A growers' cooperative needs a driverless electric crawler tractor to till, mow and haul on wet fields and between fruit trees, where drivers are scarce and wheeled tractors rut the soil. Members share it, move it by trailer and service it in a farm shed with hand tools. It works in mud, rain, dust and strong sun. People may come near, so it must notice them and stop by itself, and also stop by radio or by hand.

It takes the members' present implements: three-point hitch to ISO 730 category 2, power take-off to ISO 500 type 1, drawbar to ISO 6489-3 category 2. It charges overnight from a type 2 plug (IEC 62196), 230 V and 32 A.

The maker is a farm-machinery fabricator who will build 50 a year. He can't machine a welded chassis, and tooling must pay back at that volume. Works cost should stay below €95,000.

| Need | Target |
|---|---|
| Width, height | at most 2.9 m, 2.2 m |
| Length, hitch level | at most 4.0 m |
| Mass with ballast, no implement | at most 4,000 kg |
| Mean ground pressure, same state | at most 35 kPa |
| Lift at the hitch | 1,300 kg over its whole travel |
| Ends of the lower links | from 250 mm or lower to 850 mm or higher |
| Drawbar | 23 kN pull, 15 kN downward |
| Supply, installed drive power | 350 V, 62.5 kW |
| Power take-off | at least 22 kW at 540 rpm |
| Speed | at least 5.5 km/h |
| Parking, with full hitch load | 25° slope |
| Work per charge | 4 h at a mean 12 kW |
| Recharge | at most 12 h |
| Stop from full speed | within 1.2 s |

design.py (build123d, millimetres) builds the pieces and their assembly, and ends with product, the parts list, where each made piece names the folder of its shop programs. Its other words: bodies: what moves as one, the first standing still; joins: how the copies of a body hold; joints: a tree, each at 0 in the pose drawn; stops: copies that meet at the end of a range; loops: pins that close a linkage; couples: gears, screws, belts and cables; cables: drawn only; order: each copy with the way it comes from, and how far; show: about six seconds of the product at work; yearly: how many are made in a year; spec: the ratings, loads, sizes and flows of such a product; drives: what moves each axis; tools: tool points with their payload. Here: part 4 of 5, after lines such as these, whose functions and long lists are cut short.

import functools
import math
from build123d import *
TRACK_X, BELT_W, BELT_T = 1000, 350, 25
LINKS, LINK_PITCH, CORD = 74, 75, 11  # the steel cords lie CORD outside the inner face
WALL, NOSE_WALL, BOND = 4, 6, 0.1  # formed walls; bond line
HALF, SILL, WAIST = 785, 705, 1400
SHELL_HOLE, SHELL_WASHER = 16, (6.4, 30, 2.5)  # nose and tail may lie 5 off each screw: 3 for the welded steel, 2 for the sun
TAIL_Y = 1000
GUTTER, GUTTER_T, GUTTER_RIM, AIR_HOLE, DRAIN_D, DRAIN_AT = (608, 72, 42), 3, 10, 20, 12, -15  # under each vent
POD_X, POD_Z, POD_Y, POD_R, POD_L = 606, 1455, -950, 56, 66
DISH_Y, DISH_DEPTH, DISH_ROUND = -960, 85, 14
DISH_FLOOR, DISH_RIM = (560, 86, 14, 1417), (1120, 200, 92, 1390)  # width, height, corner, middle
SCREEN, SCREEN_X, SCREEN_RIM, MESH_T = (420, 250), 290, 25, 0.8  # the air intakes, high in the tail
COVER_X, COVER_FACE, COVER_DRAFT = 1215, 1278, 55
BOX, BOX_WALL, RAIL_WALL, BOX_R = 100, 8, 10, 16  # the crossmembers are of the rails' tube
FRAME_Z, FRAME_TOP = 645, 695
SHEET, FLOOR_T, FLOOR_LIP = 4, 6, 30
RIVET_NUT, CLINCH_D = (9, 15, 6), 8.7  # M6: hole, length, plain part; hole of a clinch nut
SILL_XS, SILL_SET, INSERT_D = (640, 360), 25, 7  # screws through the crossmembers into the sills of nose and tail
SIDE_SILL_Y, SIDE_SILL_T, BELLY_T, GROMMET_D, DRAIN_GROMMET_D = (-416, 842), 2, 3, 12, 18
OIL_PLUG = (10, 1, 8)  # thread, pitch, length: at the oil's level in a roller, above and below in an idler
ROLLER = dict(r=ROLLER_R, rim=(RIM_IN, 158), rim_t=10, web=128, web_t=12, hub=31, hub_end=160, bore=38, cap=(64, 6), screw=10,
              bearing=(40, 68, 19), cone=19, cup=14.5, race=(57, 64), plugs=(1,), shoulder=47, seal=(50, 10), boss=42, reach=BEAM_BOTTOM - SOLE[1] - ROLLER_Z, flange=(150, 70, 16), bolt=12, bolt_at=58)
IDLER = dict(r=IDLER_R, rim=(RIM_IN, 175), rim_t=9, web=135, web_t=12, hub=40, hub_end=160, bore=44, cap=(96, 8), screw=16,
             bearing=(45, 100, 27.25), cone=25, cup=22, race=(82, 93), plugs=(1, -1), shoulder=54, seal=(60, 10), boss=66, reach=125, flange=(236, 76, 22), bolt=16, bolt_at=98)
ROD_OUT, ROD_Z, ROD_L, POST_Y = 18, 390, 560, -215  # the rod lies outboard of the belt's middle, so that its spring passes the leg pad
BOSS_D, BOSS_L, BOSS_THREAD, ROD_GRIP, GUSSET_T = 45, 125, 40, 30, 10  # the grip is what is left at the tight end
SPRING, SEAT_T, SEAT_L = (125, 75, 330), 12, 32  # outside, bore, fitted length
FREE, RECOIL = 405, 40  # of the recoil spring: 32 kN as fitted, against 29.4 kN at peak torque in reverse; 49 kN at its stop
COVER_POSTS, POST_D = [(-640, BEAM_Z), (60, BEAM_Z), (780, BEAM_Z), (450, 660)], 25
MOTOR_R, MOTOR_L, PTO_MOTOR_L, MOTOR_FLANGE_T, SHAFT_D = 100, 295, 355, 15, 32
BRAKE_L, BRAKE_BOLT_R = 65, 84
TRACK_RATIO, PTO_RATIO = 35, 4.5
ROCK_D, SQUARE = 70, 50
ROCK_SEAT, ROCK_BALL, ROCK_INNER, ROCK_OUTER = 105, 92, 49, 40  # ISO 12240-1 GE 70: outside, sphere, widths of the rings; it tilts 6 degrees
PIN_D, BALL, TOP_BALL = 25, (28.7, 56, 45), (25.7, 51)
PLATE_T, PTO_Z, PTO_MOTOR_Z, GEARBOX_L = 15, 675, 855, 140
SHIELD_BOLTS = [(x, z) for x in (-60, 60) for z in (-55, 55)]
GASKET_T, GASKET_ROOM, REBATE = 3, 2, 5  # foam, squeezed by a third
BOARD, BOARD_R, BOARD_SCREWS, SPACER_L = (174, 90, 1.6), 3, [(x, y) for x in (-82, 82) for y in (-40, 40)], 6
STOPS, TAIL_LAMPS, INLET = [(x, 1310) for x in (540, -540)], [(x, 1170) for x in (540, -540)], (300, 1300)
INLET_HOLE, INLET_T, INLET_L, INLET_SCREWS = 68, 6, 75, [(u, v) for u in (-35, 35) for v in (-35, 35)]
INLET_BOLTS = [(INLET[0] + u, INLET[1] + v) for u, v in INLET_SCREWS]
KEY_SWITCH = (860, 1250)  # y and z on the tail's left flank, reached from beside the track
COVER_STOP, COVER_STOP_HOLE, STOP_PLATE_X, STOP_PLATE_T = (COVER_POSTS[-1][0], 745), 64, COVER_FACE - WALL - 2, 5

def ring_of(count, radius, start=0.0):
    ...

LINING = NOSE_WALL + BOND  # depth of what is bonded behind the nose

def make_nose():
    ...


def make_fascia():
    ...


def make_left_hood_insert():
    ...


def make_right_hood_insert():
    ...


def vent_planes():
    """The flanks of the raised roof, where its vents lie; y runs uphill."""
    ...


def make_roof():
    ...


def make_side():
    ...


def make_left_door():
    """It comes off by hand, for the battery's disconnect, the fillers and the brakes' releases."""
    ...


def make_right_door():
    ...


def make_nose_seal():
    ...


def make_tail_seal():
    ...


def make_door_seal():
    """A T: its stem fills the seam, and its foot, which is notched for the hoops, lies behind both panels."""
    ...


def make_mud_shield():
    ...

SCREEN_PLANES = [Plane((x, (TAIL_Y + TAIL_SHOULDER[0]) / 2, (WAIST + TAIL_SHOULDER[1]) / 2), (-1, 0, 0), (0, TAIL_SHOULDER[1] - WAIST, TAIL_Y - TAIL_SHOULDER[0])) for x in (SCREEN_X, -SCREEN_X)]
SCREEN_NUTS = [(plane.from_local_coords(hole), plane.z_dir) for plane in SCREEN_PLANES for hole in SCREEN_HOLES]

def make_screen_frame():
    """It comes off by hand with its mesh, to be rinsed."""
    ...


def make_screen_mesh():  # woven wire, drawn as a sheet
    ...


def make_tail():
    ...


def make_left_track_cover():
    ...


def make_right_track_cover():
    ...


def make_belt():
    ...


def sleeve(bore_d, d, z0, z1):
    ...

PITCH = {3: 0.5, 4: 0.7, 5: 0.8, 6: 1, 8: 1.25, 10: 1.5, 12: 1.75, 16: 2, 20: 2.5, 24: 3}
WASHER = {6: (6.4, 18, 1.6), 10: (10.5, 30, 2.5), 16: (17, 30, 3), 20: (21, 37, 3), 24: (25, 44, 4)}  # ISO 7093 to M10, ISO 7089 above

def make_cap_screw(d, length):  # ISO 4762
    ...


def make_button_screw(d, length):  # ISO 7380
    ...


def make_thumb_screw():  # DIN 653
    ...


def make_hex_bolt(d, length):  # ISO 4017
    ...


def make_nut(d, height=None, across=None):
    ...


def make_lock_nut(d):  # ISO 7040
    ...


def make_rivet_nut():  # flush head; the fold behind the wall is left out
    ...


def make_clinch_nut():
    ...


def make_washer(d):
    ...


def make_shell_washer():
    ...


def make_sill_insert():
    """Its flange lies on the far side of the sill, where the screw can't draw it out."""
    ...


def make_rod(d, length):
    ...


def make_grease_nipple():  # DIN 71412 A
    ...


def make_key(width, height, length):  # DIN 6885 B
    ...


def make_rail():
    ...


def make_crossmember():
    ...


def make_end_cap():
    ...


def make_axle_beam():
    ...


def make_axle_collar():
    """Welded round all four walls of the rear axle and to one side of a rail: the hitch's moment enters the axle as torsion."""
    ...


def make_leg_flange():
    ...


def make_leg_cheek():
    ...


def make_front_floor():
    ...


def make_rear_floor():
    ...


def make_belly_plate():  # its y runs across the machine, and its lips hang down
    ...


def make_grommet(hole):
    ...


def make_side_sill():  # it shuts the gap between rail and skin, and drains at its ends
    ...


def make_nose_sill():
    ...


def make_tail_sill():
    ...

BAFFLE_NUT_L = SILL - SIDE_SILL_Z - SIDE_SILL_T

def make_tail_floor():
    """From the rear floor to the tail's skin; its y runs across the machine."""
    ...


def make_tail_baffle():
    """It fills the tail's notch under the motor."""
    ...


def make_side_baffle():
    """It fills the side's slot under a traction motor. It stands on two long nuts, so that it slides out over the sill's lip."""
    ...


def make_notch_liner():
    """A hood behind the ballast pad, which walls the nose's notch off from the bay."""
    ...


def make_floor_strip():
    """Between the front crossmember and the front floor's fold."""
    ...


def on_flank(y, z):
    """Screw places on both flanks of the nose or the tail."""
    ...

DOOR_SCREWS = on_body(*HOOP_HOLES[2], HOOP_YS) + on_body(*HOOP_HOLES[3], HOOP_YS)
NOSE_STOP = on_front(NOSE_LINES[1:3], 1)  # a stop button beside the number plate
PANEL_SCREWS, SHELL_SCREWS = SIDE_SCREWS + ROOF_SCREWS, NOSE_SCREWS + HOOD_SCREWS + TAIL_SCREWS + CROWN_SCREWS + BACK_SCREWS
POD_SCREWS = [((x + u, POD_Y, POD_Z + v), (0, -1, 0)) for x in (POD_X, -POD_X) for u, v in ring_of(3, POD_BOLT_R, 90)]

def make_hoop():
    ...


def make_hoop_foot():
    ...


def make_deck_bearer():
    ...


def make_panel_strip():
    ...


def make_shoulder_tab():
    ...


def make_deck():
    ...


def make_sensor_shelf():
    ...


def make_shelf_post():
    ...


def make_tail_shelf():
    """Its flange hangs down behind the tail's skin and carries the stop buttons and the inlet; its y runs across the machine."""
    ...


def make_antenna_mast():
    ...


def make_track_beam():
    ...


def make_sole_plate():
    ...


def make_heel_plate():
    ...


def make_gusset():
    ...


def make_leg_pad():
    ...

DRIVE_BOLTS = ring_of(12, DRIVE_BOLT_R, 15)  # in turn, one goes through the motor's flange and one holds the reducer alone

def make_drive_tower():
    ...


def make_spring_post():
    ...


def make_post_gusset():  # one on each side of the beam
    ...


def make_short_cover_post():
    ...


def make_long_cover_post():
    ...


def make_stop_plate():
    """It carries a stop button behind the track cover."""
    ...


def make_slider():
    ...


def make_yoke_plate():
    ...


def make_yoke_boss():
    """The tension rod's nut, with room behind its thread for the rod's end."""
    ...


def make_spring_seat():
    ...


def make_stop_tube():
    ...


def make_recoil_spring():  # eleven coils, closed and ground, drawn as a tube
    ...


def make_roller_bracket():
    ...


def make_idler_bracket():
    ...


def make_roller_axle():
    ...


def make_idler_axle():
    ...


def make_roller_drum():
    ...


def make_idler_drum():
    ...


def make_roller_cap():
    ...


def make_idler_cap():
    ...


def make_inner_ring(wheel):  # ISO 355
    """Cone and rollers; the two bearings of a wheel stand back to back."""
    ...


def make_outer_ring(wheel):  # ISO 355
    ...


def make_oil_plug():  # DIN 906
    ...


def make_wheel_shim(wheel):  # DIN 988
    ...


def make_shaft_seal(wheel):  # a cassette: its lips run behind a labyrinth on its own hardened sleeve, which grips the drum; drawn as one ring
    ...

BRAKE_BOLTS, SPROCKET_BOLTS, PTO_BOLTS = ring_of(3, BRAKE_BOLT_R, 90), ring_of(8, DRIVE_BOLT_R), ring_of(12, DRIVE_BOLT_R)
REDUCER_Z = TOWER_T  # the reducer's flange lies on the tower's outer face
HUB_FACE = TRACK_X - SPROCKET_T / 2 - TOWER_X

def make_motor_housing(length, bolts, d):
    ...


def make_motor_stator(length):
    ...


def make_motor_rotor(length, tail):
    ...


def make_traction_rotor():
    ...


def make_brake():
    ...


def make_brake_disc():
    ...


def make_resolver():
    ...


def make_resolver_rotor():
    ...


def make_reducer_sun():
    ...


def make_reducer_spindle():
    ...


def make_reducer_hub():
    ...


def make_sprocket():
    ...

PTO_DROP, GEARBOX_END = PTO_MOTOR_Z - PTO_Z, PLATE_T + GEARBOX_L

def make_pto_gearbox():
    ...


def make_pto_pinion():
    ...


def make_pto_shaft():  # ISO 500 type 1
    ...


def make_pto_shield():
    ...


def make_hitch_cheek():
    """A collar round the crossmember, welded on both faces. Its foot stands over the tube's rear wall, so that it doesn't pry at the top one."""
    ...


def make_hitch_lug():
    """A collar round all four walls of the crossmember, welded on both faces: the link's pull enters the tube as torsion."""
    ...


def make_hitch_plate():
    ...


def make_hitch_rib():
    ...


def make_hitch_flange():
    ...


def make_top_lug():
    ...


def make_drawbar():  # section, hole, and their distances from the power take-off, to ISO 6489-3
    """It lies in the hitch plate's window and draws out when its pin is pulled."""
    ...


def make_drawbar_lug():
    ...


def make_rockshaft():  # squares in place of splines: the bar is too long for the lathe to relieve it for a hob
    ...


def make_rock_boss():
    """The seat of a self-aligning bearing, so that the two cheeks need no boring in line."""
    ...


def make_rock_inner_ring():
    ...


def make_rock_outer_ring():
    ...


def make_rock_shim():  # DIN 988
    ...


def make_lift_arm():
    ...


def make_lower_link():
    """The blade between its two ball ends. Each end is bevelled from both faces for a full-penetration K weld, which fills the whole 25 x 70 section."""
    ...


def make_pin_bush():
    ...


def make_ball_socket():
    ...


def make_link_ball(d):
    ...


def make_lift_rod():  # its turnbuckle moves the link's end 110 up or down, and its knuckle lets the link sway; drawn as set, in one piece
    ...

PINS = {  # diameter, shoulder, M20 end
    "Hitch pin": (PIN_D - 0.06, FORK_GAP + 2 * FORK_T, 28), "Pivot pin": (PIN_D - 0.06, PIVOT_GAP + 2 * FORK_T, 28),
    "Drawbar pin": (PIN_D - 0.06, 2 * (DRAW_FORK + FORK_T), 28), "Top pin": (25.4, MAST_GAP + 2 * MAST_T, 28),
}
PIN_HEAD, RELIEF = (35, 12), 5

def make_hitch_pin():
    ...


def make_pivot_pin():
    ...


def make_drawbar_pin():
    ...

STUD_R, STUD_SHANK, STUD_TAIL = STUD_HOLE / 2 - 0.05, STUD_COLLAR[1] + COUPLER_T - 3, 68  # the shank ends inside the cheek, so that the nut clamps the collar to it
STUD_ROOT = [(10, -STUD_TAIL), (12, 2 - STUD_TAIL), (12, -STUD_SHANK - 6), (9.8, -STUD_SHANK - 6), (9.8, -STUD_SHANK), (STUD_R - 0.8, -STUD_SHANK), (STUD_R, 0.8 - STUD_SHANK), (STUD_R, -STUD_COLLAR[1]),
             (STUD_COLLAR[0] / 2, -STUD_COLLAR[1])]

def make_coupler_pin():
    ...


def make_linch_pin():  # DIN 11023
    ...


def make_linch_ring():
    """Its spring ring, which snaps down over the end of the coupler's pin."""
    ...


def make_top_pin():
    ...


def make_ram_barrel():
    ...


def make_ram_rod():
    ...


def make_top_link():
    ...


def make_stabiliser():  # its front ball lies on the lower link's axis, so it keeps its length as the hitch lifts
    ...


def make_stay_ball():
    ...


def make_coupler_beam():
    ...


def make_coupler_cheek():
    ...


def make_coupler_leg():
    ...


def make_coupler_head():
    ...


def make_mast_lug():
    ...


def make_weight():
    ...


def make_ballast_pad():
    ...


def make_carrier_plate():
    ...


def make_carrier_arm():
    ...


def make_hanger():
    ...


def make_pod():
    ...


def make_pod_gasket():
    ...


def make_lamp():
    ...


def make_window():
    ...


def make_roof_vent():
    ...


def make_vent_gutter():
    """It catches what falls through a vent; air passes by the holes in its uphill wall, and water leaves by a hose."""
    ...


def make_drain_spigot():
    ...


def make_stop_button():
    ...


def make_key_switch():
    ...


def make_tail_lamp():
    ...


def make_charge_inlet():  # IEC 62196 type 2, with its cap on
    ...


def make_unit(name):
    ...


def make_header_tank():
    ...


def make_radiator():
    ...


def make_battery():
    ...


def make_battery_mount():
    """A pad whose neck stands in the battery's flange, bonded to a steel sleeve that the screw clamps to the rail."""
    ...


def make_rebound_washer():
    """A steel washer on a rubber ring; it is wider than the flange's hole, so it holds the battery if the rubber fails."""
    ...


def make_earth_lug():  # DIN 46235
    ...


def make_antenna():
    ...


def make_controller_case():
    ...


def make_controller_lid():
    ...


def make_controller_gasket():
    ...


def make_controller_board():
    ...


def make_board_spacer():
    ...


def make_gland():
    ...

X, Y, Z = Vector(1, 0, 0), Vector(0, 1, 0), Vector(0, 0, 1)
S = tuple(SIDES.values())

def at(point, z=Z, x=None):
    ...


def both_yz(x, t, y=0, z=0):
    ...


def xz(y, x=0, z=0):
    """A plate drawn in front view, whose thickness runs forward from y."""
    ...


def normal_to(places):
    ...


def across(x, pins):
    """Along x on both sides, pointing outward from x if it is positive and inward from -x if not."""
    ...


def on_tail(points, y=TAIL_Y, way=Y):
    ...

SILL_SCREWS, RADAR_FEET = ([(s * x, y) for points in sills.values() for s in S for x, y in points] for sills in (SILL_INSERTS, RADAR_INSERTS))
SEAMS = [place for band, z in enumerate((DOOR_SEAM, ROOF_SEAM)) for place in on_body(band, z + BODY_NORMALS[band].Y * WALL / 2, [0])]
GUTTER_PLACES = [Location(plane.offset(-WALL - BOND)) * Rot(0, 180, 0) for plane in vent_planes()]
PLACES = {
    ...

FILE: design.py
    "Sill washer": [at((x, y, FRAME_TOP - BOX), -Z) for x, y in SILL_SCREWS],
    "Sill screw": [at((x, y, FRAME_TOP - BOX - SHELL_WASHER[2]), -Z) for x, y in SILL_SCREWS],
    "Door seal": [at(p, n, Y) for p, n in SEAMS],
    "Door screw": normal_to(DOOR_SCREWS),
    **dict.fromkeys(("Nose sill", "Tail sill"), [Pos(0, 0, FRAME_TOP), at((0, 0, SILL), -Z, -X)]),
    "Window": [xz(DISH_Y + WALL + 3, 0, DISH_FLOOR[3])],
    **dict.fromkeys(("Pod", "Pod gasket"), [xz(POD_Y, s * POD_X, POD_Z) for s in S]),
    "Lamp": [xz(POD_Y - GASKET_ROOM, s * POD_X, POD_Z) for s in S],
    "Pod screw": [at(Vector(p) + Y * WALL, Y) for p, _ in POD_SCREWS],
    "Roof vent": [Location(plane) for plane in vent_planes()],
    "Vent gutter": GUTTER_PLACES,
    "Drain spigot": [p * Pos(0, DRAIN_AT, GUTTER[2]) for p in GUTTER_PLACES],
    "Mud shield": both_yz(HALF, 3),
    "Panel washer": normal_to(PANEL_SCREWS),
    "Shell washer": normal_to(SHELL_SCREWS),
    "Panel screw": [p * Pos(0, 0, t) for screws, (_, _, t) in ((PANEL_SCREWS, WASHER[6]), (SHELL_SCREWS, SHELL_WASHER)) for p in normal_to(screws)],
    "Screen mesh": [Location(plane) for plane in SCREEN_PLANES],
    "Screen frame": [Location(plane.offset(MESH_T)) for plane in SCREEN_PLANES],
    "Screen nut": normal_to(SCREEN_NUTS),
    "Screen screw": [p * Pos(0, 0, MESH_T + WALL) for p in normal_to(SCREEN_NUTS)],
    "Stop button": on_tail(STOPS, TAIL_Y - WALL) + across(STOP_PLATE_X, [COVER_STOP]) + normal_to([NOSE_STOP]),
    "Tail lamp": on_tail(TAIL_LAMPS),
    "Key switch": normal_to(on_flank(*KEY_SWITCH)[:1]),
    "Panel nut": on_tail(STOPS, TAIL_Y - WALL - SHEET, -Y) + on_tail(TAIL_LAMPS, TAIL_Y - WALL, -Y) + [at(Vector(p) - Vector(n) * WALL, -Vector(n)) for p, n in on_flank(*KEY_SWITCH)[:1]],
    "Button nut": across(STOP_PLATE_T - STOP_PLATE_X, [COVER_STOP]) + [at(NOSE_STOP[0] - NOSE_STOP[1] * LINING, -NOSE_STOP[1])],
    "Charge inlet": on_tail([INLET], TAIL_Y - WALL),
    "Inlet screw": on_tail(INLET_BOLTS, TAIL_Y - WALL + INLET_T),
    "Left track cover": [Pos(COVER_X, 0, 0)],
    "Right track cover": [Pos(-COVER_X, 0, 0)],
    "Cover washer": across(COVER_FACE, COVER_POSTS),
    "Cover screw": across(COVER_FACE + WASHER[10][2], COVER_POSTS),
}


def copies_of(name, piece):
    return [place * piece for place in PLACES[name]]


if __name__ == "__main__":
    assembly = Compound(children=[
        *copies_of("Crossmember", make_crossmember()),  # Crossmember
        *copies_of("Rail", make_rail()),  # Rail
        *copies_of("End cap", make_end_cap()),  # End cap
        *copies_of("Axle beam", make_axle_beam()),  # Axle beam
        *copies_of("Axle collar", make_axle_collar()),  # Axle collar
        *copies_of("Leg flange", make_leg_flange()),  # Leg flange
        *copies_of("Leg cheek", make_leg_cheek()),  # Leg cheek
        *copies_of("Side sill", make_side_sill()),  # Side sill
        *copies_of("Shelf post", make_shelf_post()),  # Shelf post
        *copies_of("Ballast pad", make_ballast_pad()),  # Ballast pad
        *copies_of("Hitch plate", make_hitch_plate()),  # Hitch plate
        *copies_of("Hitch cheek", make_hitch_cheek()),  # Hitch cheek
        *copies_of("Rock boss", make_rock_boss()),  # Rock boss
        *copies_of("Hitch lug", make_hitch_lug()),  # Hitch lug
        *copies_of("Hitch rib", make_hitch_rib()),  # Hitch rib
        *copies_of("Hitch flange", make_hitch_flange()),  # Hitch flange
        *copies_of("Top lug", make_top_lug()),  # Top lug
        *copies_of("Drawbar lug", make_drawbar_lug()),  # Drawbar lug
        *copies_of("Drawbar", make_drawbar()),  # Drawbar
        *copies_of("Drawbar pin", make_drawbar_pin()),  # Drawbar pin
        *copies_of("Drawbar nut", make_lock_nut(20)),  # Drawbar nut
        *copies_of("Track beam", make_track_beam()),  # Track beam
        *copies_of("Sole plate", make_sole_plate()),  # Sole plate
        *copies_of("Heel plate", make_heel_plate()),  # Heel plate
        *copies_of("Gusset", make_gusset()),  # Gusset
        *copies_of("Leg pad", make_leg_pad()),  # Leg pad
        *copies_of("Drive tower", make_drive_tower()),  # Drive tower
        *copies_of("Spring post", make_spring_post()),  # Spring post
        *copies_of("Post gusset", make_post_gusset()),  # Post gusset
        *copies_of("Short cover post", make_short_cover_post()),  # Short cover post
        *copies_of("Long cover post", make_long_cover_post()),  # Long cover post
        *copies_of("Stop plate", make_stop_plate()),  # Stop plate
        *copies_of("Leg bolt", make_hex_bolt(20, 35)),  # Leg bolt
        *copies_of("Slider", make_slider()),  # Slider
        *copies_of("Yoke plate", make_yoke_plate()),  # Yoke plate
        *copies_of("Yoke boss", make_yoke_boss()),  # Yoke boss
        *copies_of("Stop screw", make_cap_screw(10, 20)),  # Stop screw
        *copies_of("Slider nipple", make_grease_nipple()),  # Slider nipple
        *copies_of("Tension rod", make_rod(20, ROD_L)),  # Tension rod
        *copies_of("Spring seat", make_spring_seat()),  # Spring seat
        *copies_of("Stop tube", make_stop_tube()),  # Stop tube
        *copies_of("Recoil spring", make_recoil_spring()),  # Recoil spring
        *copies_of("Tension washer", make_washer(20)),  # Tension washer
        *copies_of("Tension nut", make_nut(20)),  # Tension nut
        *copies_of("Jam nut", make_nut(20, 10)),  # Jam nut
        *copies_of("Roller bracket", make_roller_bracket()),  # Roller bracket
        *copies_of("Roller axle", make_roller_axle()),  # Roller axle
        *copies_of("Roller shim", make_wheel_shim(ROLLER)),  # Roller shim
        *copies_of("Roller inner ring", make_inner_ring(ROLLER)),  # Roller inner ring
        *copies_of("Roller outer ring", make_outer_ring(ROLLER)),  # Roller outer ring
        *copies_of("Roller seal", make_shaft_seal(ROLLER)),  # Roller seal
        *copies_of("Roller plug", make_oil_plug()),  # Roller plug
        *copies_of("Roller drum", make_roller_drum()),  # Roller drum
        *copies_of("Roller cap", make_roller_cap()),  # Roller cap
        *copies_of("Roller cap bolt", make_hex_bolt(10, 40)),  # Roller cap bolt
        *copies_of("Roller bracket screw", make_cap_screw(12, 30)),  # Roller bracket screw
        *copies_of("Idler bracket", make_idler_bracket()),  # Idler bracket
        *copies_of("Idler axle", make_idler_axle()),  # Idler axle
        *copies_of("Idler shim", make_wheel_shim(IDLER)),  # Idler shim
        *copies_of("Idler inner ring", make_inner_ring(IDLER)),  # Idler inner ring
        *copies_of("Idler outer ring", make_outer_ring(IDLER)),  # Idler outer ring
        *copies_of("Idler seal", make_shaft_seal(IDLER)),  # Idler seal
        *copies_of("Idler plug", make_oil_plug()),  # Idler plug
        *copies_of("Idler drum", make_idler_drum()),  # Idler drum
        *copies_of("Idler cap", make_idler_cap()),  # Idler cap
        *copies_of("Idler cap bolt", make_hex_bolt(16, 50)),  # Idler cap bolt
        *copies_of("Idler bracket screw", make_cap_screw(16, 40)),  # Idler bracket screw
        *copies_of("Reducer spindle", make_reducer_spindle()),  # Reducer spindle
        *copies_of("Reducer sun", make_reducer_sun()),  # Reducer sun
        *copies_of("Reducer hub", make_reducer_hub()),  # Reducer hub
        *copies_of("Reducer screw", make_cap_screw(16, 40)),  # Reducer screw
        *copies_of("Sprocket", make_sprocket()),  # Sprocket
        *copies_of("Sprocket screw", make_cap_screw(12, 30)),  # Sprocket screw
        *copies_of("Traction motor", make_motor_housing(MOTOR_L, DRIVE_BOLTS, 16)),  # Traction motor
        *copies_of("Traction stator", make_motor_stator(MOTOR_L)),  # Traction stator
        *copies_of("Traction rotor", make_traction_rotor()),  # Traction rotor
        *copies_of("Motor key", make_key(10, 8, 40)),  # Motor key
        *copies_of("Drive screw", make_cap_screw(16, 55)),  # Drive screw
        *copies_of("Brake", make_brake()),  # Brake
        *copies_of("Brake disc", make_brake_disc()),  # Brake disc
        *copies_of("Brake key", make_key(10, 8, 25)),  # Brake key
        *copies_of("Brake screw", make_cap_screw(8, 80)),  # Brake screw
        *copies_of("Resolver", make_resolver()),  # Resolver
        *copies_of("Resolver rotor", make_resolver_rotor()),  # Resolver rotor
        *copies_of("Resolver screw", make_cap_screw(4, 12)),  # Resolver screw
        *copies_of("Track", make_belt()),  # Track
        *copies_of("PTO motor", make_motor_housing(PTO_MOTOR_L, PTO_BOLTS, 12)),  # PTO motor
        *copies_of("PTO stator", make_motor_stator(PTO_MOTOR_L)),  # PTO stator
        *copies_of("PTO rotor", make_motor_rotor(PTO_MOTOR_L, [(0, -PTO_MOTOR_L)])),  # PTO rotor
        *copies_of("PTO gearbox", make_pto_gearbox()),  # PTO gearbox
        *copies_of("PTO pinion", make_pto_pinion()),  # PTO pinion
        *copies_of("PTO shaft", make_pto_shaft()),  # PTO shaft
        *copies_of("Gearbox screw", make_cap_screw(12, 35)),  # Gearbox screw
        *copies_of("PTO screw", make_cap_screw(12, 50)),  # PTO screw
        *copies_of("PTO shield", make_pto_shield()),  # PTO shield
        *copies_of("Shield screw", make_cap_screw(8, 16)),  # Shield screw
        *copies_of("Rock inner ring", make_rock_inner_ring()),  # Rock inner ring
        *copies_of("Rock outer ring", make_rock_outer_ring()),  # Rock outer ring
        *copies_of("Rock shim", make_rock_shim()),  # Rock shim
        *copies_of("Rockshaft", make_rockshaft()),  # Rockshaft
        *copies_of("Lift arm", make_lift_arm()),  # Lift arm
        *copies_of("Arm cap", make_idler_cap()),  # Arm cap
        *copies_of("Arm bolt", make_hex_bolt(16, 40)),  # Arm bolt
        *copies_of("Lower link", make_lower_link()),  # Lower link
        *copies_of("Pin bush", make_pin_bush()),  # Pin bush
        *copies_of("Link ball", make_link_ball(BALL[0])),  # Link ball
        *copies_of("Link socket", make_ball_socket()),  # Link socket
        *copies_of("Pivot ball", make_link_ball(PIN_D + 0.1)),  # Pivot ball
        *copies_of("Pivot socket", make_ball_socket()),  # Pivot socket
        *copies_of("Lift rod", make_lift_rod()),  # Lift rod
        *copies_of("Ram barrel", make_ram_barrel()),  # Ram barrel
        *copies_of("Ram rod", make_ram_rod()),  # Ram rod
        *copies_of("Hitch pin", make_hitch_pin()),  # Hitch pin
        *copies_of("Pivot pin", make_pivot_pin()),  # Pivot pin
        *copies_of("Hitch nut", make_lock_nut(20)),  # Hitch nut
        *copies_of("Hitch nipple", make_grease_nipple()),  # Hitch nipple
        *copies_of("Coupler beam", make_coupler_beam()),  # Coupler beam
        *copies_of("Coupler cheek", make_coupler_cheek()),  # Coupler cheek
        *copies_of("Coupler leg", make_coupler_leg()),  # Coupler leg
        *copies_of("Coupler head", make_coupler_head()),  # Coupler head
        *copies_of("Mast lug", make_mast_lug()),  # Mast lug
        *copies_of("Stabiliser", make_stabiliser()),  # Stabiliser
        *copies_of("Stay ball", make_stay_ball()),  # Stay ball
        *copies_of("Stay bolt", make_hex_bolt(20, 100)),  # Stay bolt
        *copies_of("Stay nut", make_lock_nut(20)),  # Stay nut
        *copies_of("Coupler washer", make_washer(24)),  # Coupler washer
        *copies_of("Coupler pin", make_coupler_pin()),  # Coupler pin
        *copies_of("Coupler nut", make_lock_nut(24)),  # Coupler nut
        *copies_of("Linch pin", make_linch_pin()),  # Linch pin
        *copies_of("Linch ring", make_linch_ring()),  # Linch ring
        *copies_of("Top link", make_top_link()),  # Top link
        *copies_of("Top pin", make_top_pin()),  # Top pin
        *copies_of("Top nut", make_lock_nut(20)),  # Top nut
        *copies_of("Carrier plate", make_carrier_plate()),  # Carrier plate
        *copies_of("Carrier arm", make_carrier_arm()),  # Carrier arm
        *copies_of("Hanger", make_hanger()),  # Hanger
        *copies_of("Carrier bolt", make_hex_bolt(20, 40)),  # Carrier bolt
        *copies_of("Weight", make_weight()),  # Weight
        *copies_of("Tie rod", make_rod(16, 580)),  # Tie rod
        *copies_of("Tie washer", make_washer(16)),  # Tie washer
        *copies_of("Shim washer", make_washer(16)),  # Shim washer
        *copies_of("Sleeve nut", make_nut(16, 48)),  # Sleeve nut
        *copies_of("Tie nut", make_lock_nut(16)),  # Tie nut
        *copies_of("Front floor", make_front_floor()),  # Front floor
        *copies_of("Rear floor", make_rear_floor()),  # Rear floor
        *copies_of("Belly plate", make_belly_plate()),  # Belly plate
        *copies_of("Grommet", make_grommet(GROMMET_D)),  # Grommet
        *copies_of("Drain grommet", make_grommet(DRAIN_GROMMET_D)),  # Drain grommet
        *copies_of("Tail floor", make_tail_floor()),  # Tail floor
        *copies_of("Floor strip", make_floor_strip()),  # Floor strip
        *copies_of("Floor screw", make_cap_screw(8, 16)),  # Floor screw
        *copies_of("Baffle nut", make_nut(6, BAFFLE_NUT_L, 10)),  # Baffle nut
        *copies_of("Side baffle", make_side_baffle()),  # Side baffle
        *copies_of("Tail baffle", make_tail_baffle()),  # Tail baffle
        *copies_of("Baffle screw", make_cap_screw(6, 20)),  # Baffle screw
        *copies_of("Notch liner", make_notch_liner()),  # Notch liner
        *copies_of("Liner screw", make_cap_screw(6, 12)),  # Liner screw
        *copies_of("Earth lug", make_earth_lug()),  # Earth lug
        *copies_of("Earth screw", make_cap_screw(6, 16)),  # Earth screw
        *copies_of("Battery mount", make_battery_mount()),  # Battery mount
        *copies_of("Battery", make_battery()),  # Battery
        *copies_of("Rebound washer", make_rebound_washer()),  # Rebound washer
        *copies_of("Battery screw", make_cap_screw(12, 70)),  # Battery screw
        *copies_of("Hoop", make_hoop()),  # Hoop
        *copies_of("Hoop foot", make_hoop_foot()),  # Hoop foot
        *copies_of("Deck bearer", make_deck_bearer()),  # Deck bearer
        *copies_of("Panel strip", make_panel_strip()),  # Panel strip
        *copies_of("Shoulder tab", make_shoulder_tab()),  # Shoulder tab

        *copies_of("Rivet nut", make_rivet_nut()),  # Rivet nut
        *copies_of("Foot screw", make_cap_screw(8, 20)),  # Foot screw
        *copies_of("Deck", make_deck()),  # Deck
        *copies_of("Sensor shelf", make_sensor_shelf()),  # Sensor shelf
        *copies_of("Tail shelf", make_tail_shelf()),  # Tail shelf
        *copies_of("Clinch nut", make_clinch_nut()),  # Clinch nut
        *copies_of("Deck screw", make_cap_screw(6, 20)),  # Deck screw
        *copies_of("Shelf screw", make_cap_screw(6, 14)),  # Shelf screw
        *copies_of("Post screw", make_cap_screw(8, 20)),  # Post screw
        *copies_of("Inverter", make_unit("Inverter")),  # Inverter
        *copies_of("Distribution box", make_unit("Distribution box")),  # Distribution box
        *copies_of("Navigation computer", make_unit("Navigation computer")),  # Navigation computer
        *copies_of("Safety relay", make_unit("Safety relay")),  # Safety relay
        *copies_of("Radio receiver", make_unit("Radio receiver")),  # Radio receiver
        *copies_of("Inertial unit", make_unit("Inertial unit")),  # Inertial unit
        *copies_of("Stereo camera", make_unit("Stereo camera")),  # Stereo camera
        *copies_of("Laser scanner", make_unit("Laser scanner")),  # Laser scanner
        *copies_of("Radar", make_unit("Radar")),  # Radar
        *copies_of("Horn", make_unit("Horn")),  # Horn
        *copies_of("Header tank", make_header_tank()),  # Header tank
        *copies_of("Radiator", make_radiator()),  # Radiator
        *copies_of("Charger", make_unit("Charger")),  # Charger
        *copies_of("Buffer battery", make_unit("Buffer battery")),  # Buffer battery
        *copies_of("Power pack", make_unit("Power pack")),  # Power pack
        *copies_of("Pump inverter", make_unit("Pump inverter")),  # Pump inverter
        *copies_of("Coolant pump", make_unit("Coolant pump")),  # Coolant pump
        *copies_of("Floor unit screw", make_cap_screw(6, 12)),  # Floor unit screw
        *copies_of("Unit screw", make_cap_screw(6, 14)),  # Unit screw
        *copies_of("Antenna mast", make_antenna_mast()),  # Antenna mast
        *copies_of("Mast screw", make_cap_screw(10, 20)),  # Mast screw
        *copies_of("Antenna", make_antenna()),  # Antenna
        *copies_of("Controller case", make_controller_case()),  # Controller case
        *copies_of("Board spacer", make_board_spacer()),  # Board spacer
        *copies_of("Controller board", make_controller_board()),  # Controller board
        *copies_of("Board screw", make_cap_screw(3, 6)),  # Board screw
        *copies_of("Gland", make_gland()),  # Gland
        *copies_of("Controller gasket", make_controller_gasket()),  # Controller gasket
        *copies_of("Controller lid", make_controller_lid()),  # Controller lid
        *copies_of("Case screw", make_cap_screw(6, 60)),  # Case screw
        *copies_of("Nose", make_nose()),  # Nose
        *copies_of("Fascia", make_fascia()),  # Fascia
        *copies_of("Left hood insert", make_left_hood_insert()),  # Left hood insert
        *copies_of("Right hood insert", make_right_hood_insert()),  # Right hood insert
        *copies_of("Roof", make_roof()),  # Roof
        *copies_of("Left side", make_side()),  # Left side
        *copies_of("Right side", make_side()),  # Right side
        *copies_of("Left door", make_left_door()),  # Left door
        *copies_of("Right door", make_right_door()),  # Right door
        *copies_of("Tail", make_tail()),  # Tail
        *copies_of("Nose sill", make_nose_sill()),  # Nose sill
        *copies_of("Tail sill", make_tail_sill()),  # Tail sill
        *copies_of("Sill insert", make_sill_insert()),  # Sill insert
        *copies_of("Radar insert", sleeve(6, INSERT_D, FRAME_TOP - SILL, 0)),  # Radar insert
        *copies_of("Sill washer", make_shell_washer()),  # Sill washer
        *copies_of("Sill screw", make_cap_screw(6, 110)),  # Sill screw
        *copies_of("Nose seal", make_nose_seal()),  # Nose seal
        *copies_of("Tail seal", make_tail_seal()),  # Tail seal
        *copies_of("Door seal", make_door_seal()),  # Door seal
        *copies_of("Door screw", make_thumb_screw()),  # Door screw
        *copies_of("Window", make_window()),  # Window
        *copies_of("Pod", make_pod()),  # Pod
        *copies_of("Pod gasket", make_pod_gasket()),  # Pod gasket
        *copies_of("Lamp", make_lamp()),  # Lamp
        *copies_of("Pod screw", make_cap_screw(5, 16)),  # Pod screw
        *copies_of("Roof vent", make_roof_vent()),  # Roof vent
        *copies_of("Vent gutter", make_vent_gutter()),  # Vent gutter
        *copies_of("Drain spigot", make_drain_spigot()),  # Drain spigot
        *copies_of("Mud shield", make_mud_shield()),  # Mud shield
        *copies_of("Panel washer", make_washer(6)),  # Panel washer
        *copies_of("Shell washer", make_shell_washer()),  # Shell washer
        *copies_of("Panel screw", make_button_screw(6, 20)),  # Panel screw
        *copies_of("Screen mesh", make_screen_mesh()),  # Screen mesh
        *copies_of("Screen frame", make_screen_frame()),  # Screen frame
        *copies_of("Screen nut", make_rivet_nut()),  # Screen nut
        *copies_of("Screen screw", make_thumb_screw()),  # Screen screw
        *copies_of("Stop button", make_stop_button()),  # Stop button
        *copies_of("Tail lamp", make_tail_lamp()),  # Tail lamp
        *copies_of("Key switch", make_key_switch()),  # Key switch
        *copies_of("Panel nut", make_nut(22, 6, 27)),  # Panel nut
        *copies_of("Button nut", make_nut(22, 6, 27)),  # Button nut
        *copies_of("Charge inlet", make_charge_inlet()),  # Charge inlet
        *copies_of("Inlet screw", make_button_screw(6, 16)),  # Inlet screw
        *copies_of("Left track cover", make_left_track_cover()),  # Left track cover
        *copies_of("Right track cover", make_right_track_cover()),  # Right track cover
        *copies_of("Cover washer", make_washer(10)),  # Cover washer
        *copies_of("Cover screw", make_button_screw(10, 25)),  # Cover screw
    ])


# ================================================================ pieces
STEEL, MILD, ALLOY, CASING = "structural steel S355", "mild steel S235", "alloy steel 42CrMo4", "aluminium A380"  # the alloy bar is bought quenched and tempered
FRAME_PAINT, BLACK_PAINT, WHEEL_PAINT = "#3a414b paint", "#1c1d21 paint", "#38363a paint"
WHITE, GLOSS_BLACK, COVER_GREY, SILL_GREY = "#f2f3f6 plastic", "#1d1d26 plastic", "#7f8796 plastic", "#57524f plastic"
REDUCER = f"planetary wheel reducer {TRACK_RATIO}:1, 3.5 kNm, with tapered roller bearings and face seal"
TRACTION_MOTOR = "permanent-magnet motor 350 V 15 kW, 80 Nm, 110 Nm peak, liquid-cooled"
BRAKE = "spring-applied brake 100 Nm, 24 V 60 W, with hand release"
PTO_MOTOR = "permanent-magnet motor 350 V 25 kW, 100 Nm, 150 Nm peak, liquid-cooled, with resolver"
PTO_GEARBOX = f"power take-off gearbox {PTO_RATIO}:1 with overload clutch"
RAM = "single-acting hydraulic cylinder 63/36, 16 MPa, with two-channel position sensor"
BALL_END, PIVOT_END = (f"weld-on ball end for a category 2 lower link, ball {d}x56x45" for d in (BALL[0], PIN_D))
LINCH_PIN = "linch pin DIN 11023, 11 mm, with its spring ring"
ROCK_BEARING = f"spherical plain bearing GE 70 UK-2RS {ROCK_D}x{ROCK_SEAT}x{ROCK_INNER}, PTFE-lined and sealed"
STABILISER = "stabiliser for a category 2 lower link, M20 turnbuckle with ball ends and jam nut"


def made(folder, material, finish):
    return {"folder": folder, "material": material, "finish": finish}


def standard(name):
    return {"bought": name}


def bought(name, finish, kg, material="steel", threads=()):
    return {"bought": name, "finish": finish, "material": material, "grams": round(1000 * kg), "threads": list(threads)}


def tapped(d, points, start, end, pitch=None):
    return [{"male": False, "d": d, "pitch": pitch or PITCH[d], "from": [u, v, start], "to": [u, v, end]} for u, v in points]


def stud(d, pitch, length):
    return [{"male": True, "d": d, "pitch": pitch, "from": [0, 0, 0], "to": [0, 0, -length]}]


NIPPLE = bought("grease nipple DIN 71412 A M6", "zinc steel", 0.003, threads=stud(6, 1, 5.5))
PANEL_NUT = bought("panel nut M22x1.5", "black plastic", 0.003, "PA6", tapped(22, [(0, 0)], 0, 6, 1.5))
WIDE_WASHER = bought("heavy mudguard washer 6.4x30x2.5", "zinc steel", 0.013)
THUMB_SCREW = bought("knurled thumb screw DIN 653 M6x20", "white paint", 0.021, "stainless steel 303", stud(6, 1, 20))
HUB_PLUG = bought("taper screw plug DIN 906 M10x1, with thread sealant", "zinc steel", 0.004, threads=stud(*OIL_PLUG))
PIECES = {
    "Crossmember": made("crossmember", STEEL, FRAME_PAINT),
    "Rail": made("rail", STEEL, FRAME_PAINT),
    "End cap": made("end_cap", STEEL, FRAME_PAINT),
    "Axle beam": made("axle_beam", STEEL, FRAME_PAINT),
    "Leg flange": made("leg_flange", STEEL, FRAME_PAINT),
    "Leg cheek": made("leg_cheek", STEEL, FRAME_PAINT),
    "Side sill": made("side_sill", MILD, FRAME_PAINT),
    "Shelf post": made("shelf_post", STEEL, FRAME_PAINT),
    "Ballast pad": made("ballast_pad", STEEL, FRAME_PAINT),
    "Hitch plate": made("hitch_plate", STEEL, FRAME_PAINT),
    "Hitch cheek": made("hitch_cheek", STEEL, FRAME_PAINT),
    "Rock boss": made("rock_boss", STEEL, FRAME_PAINT),
    "Hitch lug": made("hitch_lug", STEEL, FRAME_PAINT),
    "Hitch rib": made("hitch_rib", STEEL, FRAME_PAINT),
    "Hitch flange": made("hitch_flange", STEEL, FRAME_PAINT),
    "Top lug": made("top_lug", STEEL, FRAME_PAINT),
    "Drawbar lug": made("drawbar_lug", STEEL, FRAME_PAINT),
    "Drawbar": made("drawbar", ALLOY, FRAME_PAINT),
    "Drawbar pin": made("drawbar_pin", ALLOY, "zinc steel"),
    "Drawbar nut": standard("ISO7040 M20"),
    "Track beam": made("track_beam", STEEL, BLACK_PAINT),
    "Sole plate": made("sole_plate", STEEL, BLACK_PAINT),
    "Heel plate": made("heel_plate", STEEL, BLACK_PAINT),
    "Gusset": made("gusset", STEEL, BLACK_PAINT),
    "Leg pad": made("leg_pad", STEEL, BLACK_PAINT),
    "Drive tower": made("drive_tower", STEEL, BLACK_PAINT),
    "Spring post": made("spring_post", STEEL, BLACK_PAINT),
    "Post gusset": made("post_gusset", STEEL, BLACK_PAINT),
    "Short cover post": made("short_cover_post", STEEL, BLACK_PAINT),
    "Long cover post": made("long_cover_post", STEEL, BLACK_PAINT),
    "Stop plate": made("stop_plate", STEEL, BLACK_PAINT),
    "Leg bolt": standard("ISO4017 M20x35"),
    "Slider": made("slider", STEEL, BLACK_PAINT),
    "Yoke plate": made("yoke_plate", STEEL, BLACK_PAINT),
    "Yoke boss": made("yoke_boss", STEEL, BLACK_PAINT),
    "Stop screw": standard("ISO4762 M10x20"),
    "Slider nipple": NIPPLE,
    "Tension rod": standard(f"ROD M20x{ROD_L}"),
    "Spring seat": made("spring_seat", STEEL, "zinc steel"),
    "Stop tube": made("stop_tube", STEEL, "zinc steel"),
    "Recoil spring": bought(f"track recoil spring, wire 25, {SPRING[0]} outside, free length {FREE}, 426 N/mm", BLACK_PAINT, 13, "spring steel"),
    "Tension washer": standard("ISO7089 M20"),
    "Tension nut": standard("ISO4032 M20"),
    "Jam nut": standard("ISO4035 M20"),
    "Roller bracket": made("roller_bracket", "ductile iron", BLACK_PAINT),
    "Roller axle": made("roller_axle", ALLOY, "steel"),
    "Roller shim": bought("shim washer DIN 988 40x50, 0.8 to 1.2 to suit", "steel", 0.006),
    "Roller inner ring": bought("tapered roller bearing 32008 40x68x19", "steel", 0.18),
    "Roller outer ring": bought("tapered roller bearing 32008 40x68x19", "steel", 0.09),
    "Roller seal": bought("cassette shaft seal for oil and mud, 50x68x10, with its own running sleeve", "black rubber", 0.07, "rubber NBR"),
    "Roller plug": HUB_PLUG,
    "Roller drum": made("roller_drum", "ductile iron", WHEEL_PAINT),
    "Roller cap": made("roller_cap", STEEL, WHEEL_PAINT),
    "Roller cap bolt": standard("ISO4017 M10x40"),
    "Roller bracket screw": standard("ISO4762 M12x30"),
    "Idler bracket": made("idler_bracket", "ductile iron", BLACK_PAINT),
    "Idler axle": made("idler_axle", ALLOY, "steel"),
    "Idler shim": bought("shim washer DIN 988 45x55, 0.8 to 1.2 to suit", "steel", 0.006),
    "Idler inner ring": bought("tapered roller bearing 30309 45x100x27.25", "steel", 0.62),
    "Idler outer ring": bought("tapered roller bearing 30309 45x100x27.25", "steel", 0.35),
    "Idler seal": bought("cassette shaft seal for oil and mud, 60x100x10, with its own running sleeve", "black rubber", 0.19, "rubber NBR"),
    "Idler plug": HUB_PLUG,
    "Idler drum": made("idler_drum", "ductile iron", WHEEL_PAINT),
    "Idler cap": made("idler_cap", STEEL, WHEEL_PAINT),
    "Idler cap bolt": standard("ISO4017 M16x50"),
    "Idler bracket screw": standard("ISO4762 M16x40"),
    "Reducer spindle": bought(REDUCER, FRAME_PAINT, 19, threads=tapped(16, DRIVE_BOLTS, REDUCER_Z, REDUCER_Z + 22)),
    "Reducer sun": bought(REDUCER, "steel", 1.6),
    "Reducer hub": bought(REDUCER, FRAME_PAINT, 32, threads=tapped(12, SPROCKET_BOLTS, HUB_FACE, REDUCER_Z + 22)),
    "Reducer screw": standard("ISO4762 M16x40"),
    "Sprocket": made("sprocket", "steel C45", "blackened steel"),
    "Sprocket screw": standard("ISO4762 M12x30"),
    "Traction motor": bought(TRACTION_MOTOR, "aluminium", 12, "aluminium A356", tapped(8, BRAKE_BOLTS, -MOTOR_L, 18 - MOTOR_L)),
    "Traction stator": bought(TRACTION_MOTOR, "copper", 21),
    "Traction rotor": bought(TRACTION_MOTOR, "steel", 15),
    "Motor key": bought("parallel key DIN 6885 B 10x8x40", "steel", 0.025),
    "Drive screw": standard("ISO4762 M16x55"),
    "Brake": bought(BRAKE, "blackened steel", 10, threads=tapped(4, ring_of(2, 34), -BRAKE_L, 12 - BRAKE_L)),
    "Brake disc": bought(BRAKE, "steel", 1),
    "Brake key": bought("parallel key DIN 6885 B 10x8x25", "steel", 0.016),
    "Brake screw": standard("ISO4762 M8x80"),
    "Resolver": bought("resolver size 21, 7 V 10 kHz", "aluminium", 0.25),
    "Resolver rotor": bought("resolver size 21, 7 V 10 kHz", "steel", 0.07),
    "Resolver screw": standard("ISO4762 M4x12"),
    "Track": bought(f"rubber track belt {BELT_W}x{LINK_PITCH}x{LINKS}, steel cores and cords", "#4b4947 rubber", 130, "rubber NR"),
    "PTO motor": bought(PTO_MOTOR, "aluminium", 13.5, "aluminium A356"),
    "PTO stator": bought(PTO_MOTOR, "copper", 27),
    "PTO rotor": bought(PTO_MOTOR, "steel", 19),
    "PTO gearbox": bought(PTO_GEARBOX, FRAME_PAINT, 42, "cast iron", tapped(12, PTO_BOLTS, PLATE_T, PLATE_T + 26) + tapped(8, [(u, v - PTO_DROP) for u, v in SHIELD_BOLTS], GEARBOX_END, GEARBOX_END - 16)),
    "PTO pinion": bought(PTO_GEARBOX, "steel", 1.1),
    "PTO shaft": bought(PTO_GEARBOX, "steel", 16),
    "Gearbox screw": standard("ISO4762 M12x35"),
    "PTO screw": standard("ISO4762 M12x50"),
    "PTO shield": made("pto_shield", MILD, "yellow paint"),
    "Shield screw": standard("ISO4762 M8x16"),
    "Rock inner ring": bought(ROCK_BEARING, "chrome", 0.8),
    "Rock outer ring": bought(ROCK_BEARING, "steel", 0.75),
    "Rock shim": bought("shim washer DIN 988 70x90, 0.5 to 3.5 to suit", "steel", 0.04),
    "Rockshaft": made("rockshaft", ALLOY, "blackened steel"),
    "Lift arm": made("lift_arm", STEEL, FRAME_PAINT),
    "Arm cap": made("idler_cap", STEEL, WHEEL_PAINT),
    "Arm bolt": standard("ISO4017 M16x40"),
    "Lower link": made("lower_link", STEEL, FRAME_PAINT),
    "Pin bush": made("pin_bush", "phosphor bronze", "bronze"),
    "Link ball": bought(BALL_END, "zinc steel", 0.45),
    "Link socket": bought(BALL_END, FRAME_PAINT, 1.3, STEEL),
    "Pivot ball": bought(PIVOT_END, "zinc steel", 0.5),
    "Pivot socket": bought(PIVOT_END, FRAME_PAINT, 1.3, STEEL),
    "Lift rod": bought("levelling lift rod, category 2, M30 turnbuckle with 50 mm each way, jam nut, two forks and a knuckle", "zinc steel", 7),
    "Ram barrel": bought(RAM, BLACK_PAINT, 6),
    "Ram rod": bought(RAM, "chrome", 4),
    "Hitch pin": made("hitch_pin", ALLOY, "zinc steel"),
    "Pivot pin": made("pivot_pin", ALLOY, "zinc steel"),
    "Hitch nut": standard("ISO7040 M20"),
    "Hitch nipple": NIPPLE,
    "Coupler beam": made("coupler_beam", STEEL, FRAME_PAINT),
    "Coupler cheek": made("coupler_cheek", STEEL, FRAME_PAINT),
    "Coupler leg": made("coupler_leg", STEEL, FRAME_PAINT),
    "Coupler head": made("coupler_head", STEEL, FRAME_PAINT),
    "Mast lug": made("mast_lug", STEEL, FRAME_PAINT),
    "Stabiliser": bought(STABILISER, "zinc steel", 3),
    "Stay ball": bought(STABILISER, "zinc steel", 0.5),
    "Stay bolt": standard("ISO4017 M20x100"),
    "Stay nut": standard("ISO7040 M20"),
    "Coupler washer": standard("ISO7089 M24"),
    "Coupler pin": made("coupler_pin", ALLOY, "zinc steel"),
    "Coupler nut": standard("ISO7040 M24"),
    "Linch pin": bought(LINCH_PIN, "zinc steel", 0.045),
    "Linch ring": bought(LINCH_PIN, "zinc steel", 0.006, "spring steel"),
    "Top link": bought("top link, category 2, M30 turnbuckle with ball ends", "zinc steel", 6.5),
    "Top pin": made("top_pin", ALLOY, "zinc steel"),
    "Top nut": standard("ISO7040 M20"),
    "Carrier plate": made("carrier_plate", STEEL, FRAME_PAINT),
    "Carrier arm": made("carrier_arm", STEEL, FRAME_PAINT),
    "Hanger": made("hanger", STEEL, FRAME_PAINT),
    "Carrier bolt": standard("ISO4017 M20x40"),
    "Weight": made("weight", "cast iron", "#343944 paint"),
    "Tie rod": standard("ROD M16x580"),
    "Tie washer": standard("ISO7089 M16"),
    "Shim washer": standard("ISO7089 M16"),
    "Sleeve nut": bought("coupling nut DIN 6334 M16x48", "brass", 0.11, threads=tapped(16, [(0, 0)], 0, 48)),
    "Tie nut": standard("ISO7040 M16"),
    "Front floor": made("front_floor", MILD, BLACK_PAINT),
    "Rear floor": made("rear_floor", MILD, BLACK_PAINT),
    "Belly plate": made("belly_plate", "aluminium 5052-H32", BLACK_PAINT),
    "Grommet": bought("push-in cable grommet 6 mm for a 12 mm hole in 3 mm sheet", "black rubber", 0.001, "rubber EPDM"),
    "Drain grommet": bought("push-in grommet 12 mm for an 18 mm hole in 3 mm sheet", "black rubber", 0.002, "rubber EPDM"),
    "Tail floor": made("tail_floor", "aluminium 5052-H32", BLACK_PAINT),
    "Floor strip": bought("closed-cell sponge strip 30x25, self-adhesive, cut from the roll", "black rubber", 0.1, "foam"),
    "Floor screw": standard("ISO4762 M8x16"),
    "Baffle nut": bought(f"hexagon coupling nut M6x{BAFFLE_NUT_L}, bare steel, for welding", FRAME_PAINT, 0.015, "mild steel S235", tapped(6, [(0, 0)], 0, BAFFLE_NUT_L)),
    "Side baffle": made("side_baffle", "aluminium 5052-H32", BLACK_PAINT),
    "Tail baffle": made("tail_baffle", "aluminium 5052-H32", BLACK_PAINT),
    "Baffle screw": standard("ISO4762 M6x20"),
    "Notch liner": made("notch_liner", "aluminium 5052-H32", BLACK_PAINT),
    "Liner screw": standard("ISO4762 M6x12"),
    "Earth lug": bought("cable lug DIN 46235 M6, 25 mm2", "tin", 0.012, "copper"),
    "Earth screw": standard("ISO4762 M6x16"),
    "Battery mount": bought("centre-bonded rubber-metal mount 60 mm, 2 kN, with a steel sleeve for M12", "black rubber", 0.21),
    "Battery": bought("LiFePO4 traction battery 350 V 65 kWh 300 A, with BMS, thermistors, protection fuse and service disconnect, IP67", "#5c6168 paint", 500),
    "Rebound washer": bought("rebound washer 60x5 with bonded rubber ring, for M12", "zinc steel", 0.14),
    "Battery screw": standard("ISO4762 M12x70"),
    "Hoop": made("hoop", MILD, BLACK_PAINT),
    "Hoop foot": made("hoop_foot", MILD, BLACK_PAINT),
    "Deck bearer": made("deck_bearer", MILD, BLACK_PAINT),
    "Panel strip": made("panel_strip", MILD, BLACK_PAINT),
    "Shoulder tab": made("shoulder_tab", MILD, BLACK_PAINT),
    "Rivet nut": bought("blind rivet nut M6, 9x15, flush head", "zinc steel", 0.004, threads=tapped(6, [(0, 0)], -RIVET_NUT[2], -RIVET_NUT[1])),
    "Foot screw": standard("ISO4762 M8x20"),
    "Deck": made("deck", MILD, FRAME_PAINT),
    "Sensor shelf": made("sensor_shelf", MILD, BLACK_PAINT),
    "Tail shelf": made("tail_shelf", "aluminium 5052-H32", "aluminium"),
    "Clinch nut": standard("CLINCH M6"),
    "Deck screw": standard("ISO4762 M6x20"),
    "Shelf screw": standard("ISO4762 M6x14"),
    "Post screw": standard("ISO4762 M8x20"),
    "Inverter": bought("motor inverter 350 V 120 A, liquid-cooled, CAN, wired quick stop (SS1) and safe torque off, IP67", "aluminium", 7, CASING),
    "Distribution box": bought("distribution box 350 V 300 A with fuses, precharge, two main and two charge contactors and insulation monitor, IP67", "#d9791f paint", 10, CASING),
    "Navigation computer": bought("navigation computer 24 V 40 W with dual RTK receiver and stop output, IP67", "black paint", 2, CASING),
    "Safety relay": bought("configurable safety relay 24 V, twelve two-channel inputs, two analogue inputs, radar bus with field switching, two instant and two delayed outputs of 8 A, IP67", "yellow plastic", 0.9, "PC V0"),
    "Radio receiver": bought("radio remote receiver 24 V 3 W with stop channel", "grey plastic", 0.4, "PC V0"),
    "Inertial unit": bought("inertial sensor 24 V 1 W, CAN", "#d9791f paint", 0.15, CASING),
    "Stereo camera": bought("stereo camera 24 V 8 W", "black paint", 1, CASING),
    "Laser scanner": bought("solid-state lidar sensor 24 V 12 W", "black paint", 0.9, CASING),
    "Radar": bought("safety radar 24 V 5 W for people, 5 m, 100 x 20 degrees, switchable fields, bus in and out, PL d, IP67", "black plastic", 0.5, "PA6-GF30"),
    "Horn": bought("warning horn 24 V 24 W, 110 dB, IP67", "black plastic", 0.4, "PA6-GF30"),
    "Header tank": bought("coolant header tank 2.5 l with pressure cap", "white plastic", 0.6, "PP"),
    "Radiator": bought("radiator 8 kW with two guarded, reversing fans 24 V 240 W", "black paint", 11, CASING),
    "Charger": bought("on-board charger 6.6 kW, liquid-cooled, with converter 350 V to 24 V 60 A, CAN, plug-present contact and cooling output, IP67", "aluminium", 10, CASING),
    "Buffer battery": bought("sealed lead battery 24 V 40 Ah with a fuse box of self-resetting breakers, key relay and cooling relay", "black plastic", 26, "PP"),
    "Power pack": bought("hydraulic power pack 350 V 7.5 kW, 16 MPa 22 l/min, with 15 l tank, filter, load-holding valve for raise, hold and float, 17 MPa shock valve and 22 l/min lowering valve", "#2d5fa0 paint", 52, "steel"),
    "Pump inverter": bought("pump inverter 350 V 30 A, air-cooled, with run input, IP67", "aluminium", 3, CASING),
    "Coolant pump": bought("coolant pump 24 V 80 W", "black plastic", 1.6, "PA6-GF30"),
    "Floor unit screw": standard("ISO4762 M6x12"),
    "Unit screw": standard("ISO4762 M6x14"),
    "Antenna mast": made("antenna_mast", "aluminium 6061-T6", "aluminium"),
    "Mast screw": standard("ISO4762 M10x20"),
    "Antenna": bought("RTK GNSS antenna 5 V with M10 stud", "white plastic", 0.4, "ASA", stud(10, 1.5, 15)),
    "Controller case": made("controller_case", "aluminium 6061-T6", "aluminium"),
    "Board spacer": bought("hexagon spacer M3x6, male-female", "brass", 0.001, "brass C360", stud(3, 0.5, 5) + tapped(3, [(0, 0)], SPACER_L, 1)),
    "Controller board": made("controller_board", "FR4", "green plastic"),
    "Board screw": standard("ISO4762 M3x6"),
    "Gland": standard("GLAND M12"),
    "Controller gasket": made("controller_gasket", "foam", "black rubber"),
    "Controller lid": made("controller_lid", "aluminium 5052-H32", "aluminium"),
    "Case screw": standard("ISO4762 M6x60"),
    "Nose": made("nose", "ASA", WHITE),
    "Fascia": made("fascia", "ASA", GLOSS_BLACK),
    "Left hood insert": made("left_hood_insert", "ASA", GLOSS_BLACK),
    "Right hood insert": made("right_hood_insert", "ASA", GLOSS_BLACK),
    "Roof": made("roof", "ASA", WHITE),
    "Left side": made("side", "ASA", WHITE),
    "Right side": made("side", "ASA", WHITE),
    "Left door": made("left_door", "ASA", WHITE),
    "Right door": made("right_door", "ASA", WHITE),
    "Tail": made("tail", "ASA", WHITE),
    "Nose sill": made("nose_sill", "ASA", SILL_GREY),
    "Tail sill": made("tail_sill", "ASA", SILL_GREY),
    "Sill insert": bought("flanged heat-set insert M6x10", "brass", 0.002, "brass C360", tapped(6, [(0, 0)], FRAME_TOP - SILL, 0)),
    "Radar insert": standard("INSERT M6x10"),
    "Sill washer": WIDE_WASHER,
    "Sill screw": standard("ISO4762 M6x110"),
    "Nose seal": bought("edge seal 5x6, self-adhesive, cut from the roll", "grey rubber", 0.11, "rubber EPDM"),
    "Tail seal": bought("edge seal 5x4, self-adhesive, cut from the roll", "grey rubber", 0.08, "rubber EPDM"),
    "Door seal": bought("T-section seal 20x6, cut from the roll", "grey rubber", 0.08, "rubber EPDM"),
    "Door screw": THUMB_SCREW,
    "Window": made("window", "acrylic", "#14171a plastic"),
    "Pod": made("pod", "aluminium 6061-T6", "#1d1d26 paint"),
    "Pod gasket": made("pod_gasket", "foam", "black rubber"),
    "Lamp": bought("LED projector lamp 24 V 30 W, 70 mm", "#b9bdb0 plastic", 0.35, CASING),
    "Pod screw": standard("ISO4762 M5x16"),
    "Roof vent": made("roof_vent", "ASA", "#45434d plastic"),
    "Vent gutter": made("vent_gutter", "ASA", GLOSS_BLACK),
    "Drain spigot": bought("hose tail 10 mm, for solvent cement", "black plastic", 0.002, "ABS"),
    "Mud shield": made("mud_shield", "rubber EPDM", "black rubber"),
    "Panel washer": bought("large washer ISO 7093 M6", "white paint", 0.003),
    "Shell washer": WIDE_WASHER | {"finish": "white paint"},
    "Panel screw": standard("ISO7380 M6x20") | {"finish": "white paint"},
    "Screen mesh": bought("woven wire mesh for an air inlet, 1.4 aperture, 0.4 wire, 60% open, cut from the roll", "#55585e paint", 0.12, "stainless steel 304"),
    "Screen frame": made("screen_frame", "ASA", GLOSS_BLACK),
    "Screen nut": bought("slotted blind rivet nut M6 for plastics, 9x15, flush head", "zinc steel", 0.004, threads=tapped(6, [(0, 0)], -RIVET_NUT[2], -RIVET_NUT[1])),
    "Screen screw": THUMB_SCREW,
    "Stop button": bought("emergency stop switch 22 mm, two contacts, 24 V 6 A, IP69K front and back", "red plastic", 0.09, "PA6", stud(22, 1.5, 45)),
    "Tail lamp": bought("LED tail lamp 24 V 3 W", "red plastic", 0.15, "PC", stud(22, 1.5, 25)),
    "Key switch": bought("key switch 22 mm, off and on, 24 V 6 A", "black plastic", 0.08, "PA6", stud(22, 1.5, 45)),
    "Panel nut": PANEL_NUT,
    "Button nut": PANEL_NUT,
    "Charge inlet": bought("charging socket IEC 62196 type 2, 32 A, with four-screw flange and cap", "black plastic", 0.5, "PA6-GF30 V0"),
    "Inlet screw": standard("ISO7380 M6x16"),
    "Left track cover": made("left_track_cover", "ASA", COVER_GREY),
    "Right track cover": made("right_track_cover", "ASA", COVER_GREY),
    "Cover washer": bought("large washer ISO 7093 M10", "zinc steel", 0.012),
    "Cover screw": standard("ISO7380 M10x25"),
    "Axle collar": made("axle_collar", STEEL, FRAME_PAINT),
}
PIECES["Yoke boss"]["threads"] = tapped(20, [(0, 0)], BOSS_L, BOSS_L - BOSS_THREAD)
PIECES["Coupler pin"]["threads"] = [{"male": True, "d": 24, "pitch": PITCH[24], "from": [0, 0, STUD_ROOT[2][1]], "to": [0, 0, -STUD_TAIL]}]
for name, (_, grip, tail) in PINS.items():
    PIECES[name]["threads"] = [{"male": True, "d": 20, "pitch": PITCH[20], "from": [0, 0, -grip - RELIEF], "to": [0, 0, -grip - tail]}]


def every(*names):
    return [f"{name}-{k + 1}" for name in names for k in range(len(PLACES[name]))]


def share(k, parts, *names):
    """The k-th of so many equal shares of those pieces' copies."""
    return [copy for name in names for n in [len(PLACES[name]) // parts] for copy in every(name)[k * n:(k + 1) * n]]


def place_of(copy):
    name, _, number = copy.rpartition("-")
    return Plane(PLACES[name][int(number) - 1])


# ================================================================ bodies, joints and drives
BODIES, JOINTS, COUPLES, LOOPS, STOP_PAIRS, DRIVES, JOINS = {"frame": []}, [], [], [], [], [], []
WHEEL_TURNS, WHEEL_STAYS = ("axle", "shim", "inner ring", "drum", "cap", "cap bolt"), ("bracket", "outer ring", "seal", "plug", "bracket screw")


def joint(name, on, copies, point, axis=X, kind="hinge", **more):
    BODIES[name] = copies
    JOINTS.append({"name": name, "type": kind, "on": on, "moves": name, "at": list(point), "axis": list(axis), **more})


def join(how, first, *others):
    JOINS.extend([first, other, how] for other in others)


def parts_of(wheel, k, parts):
    return share(k, len(PLACES[f"{wheel} axle"]), *(f"{wheel} {part}" for part in parts))
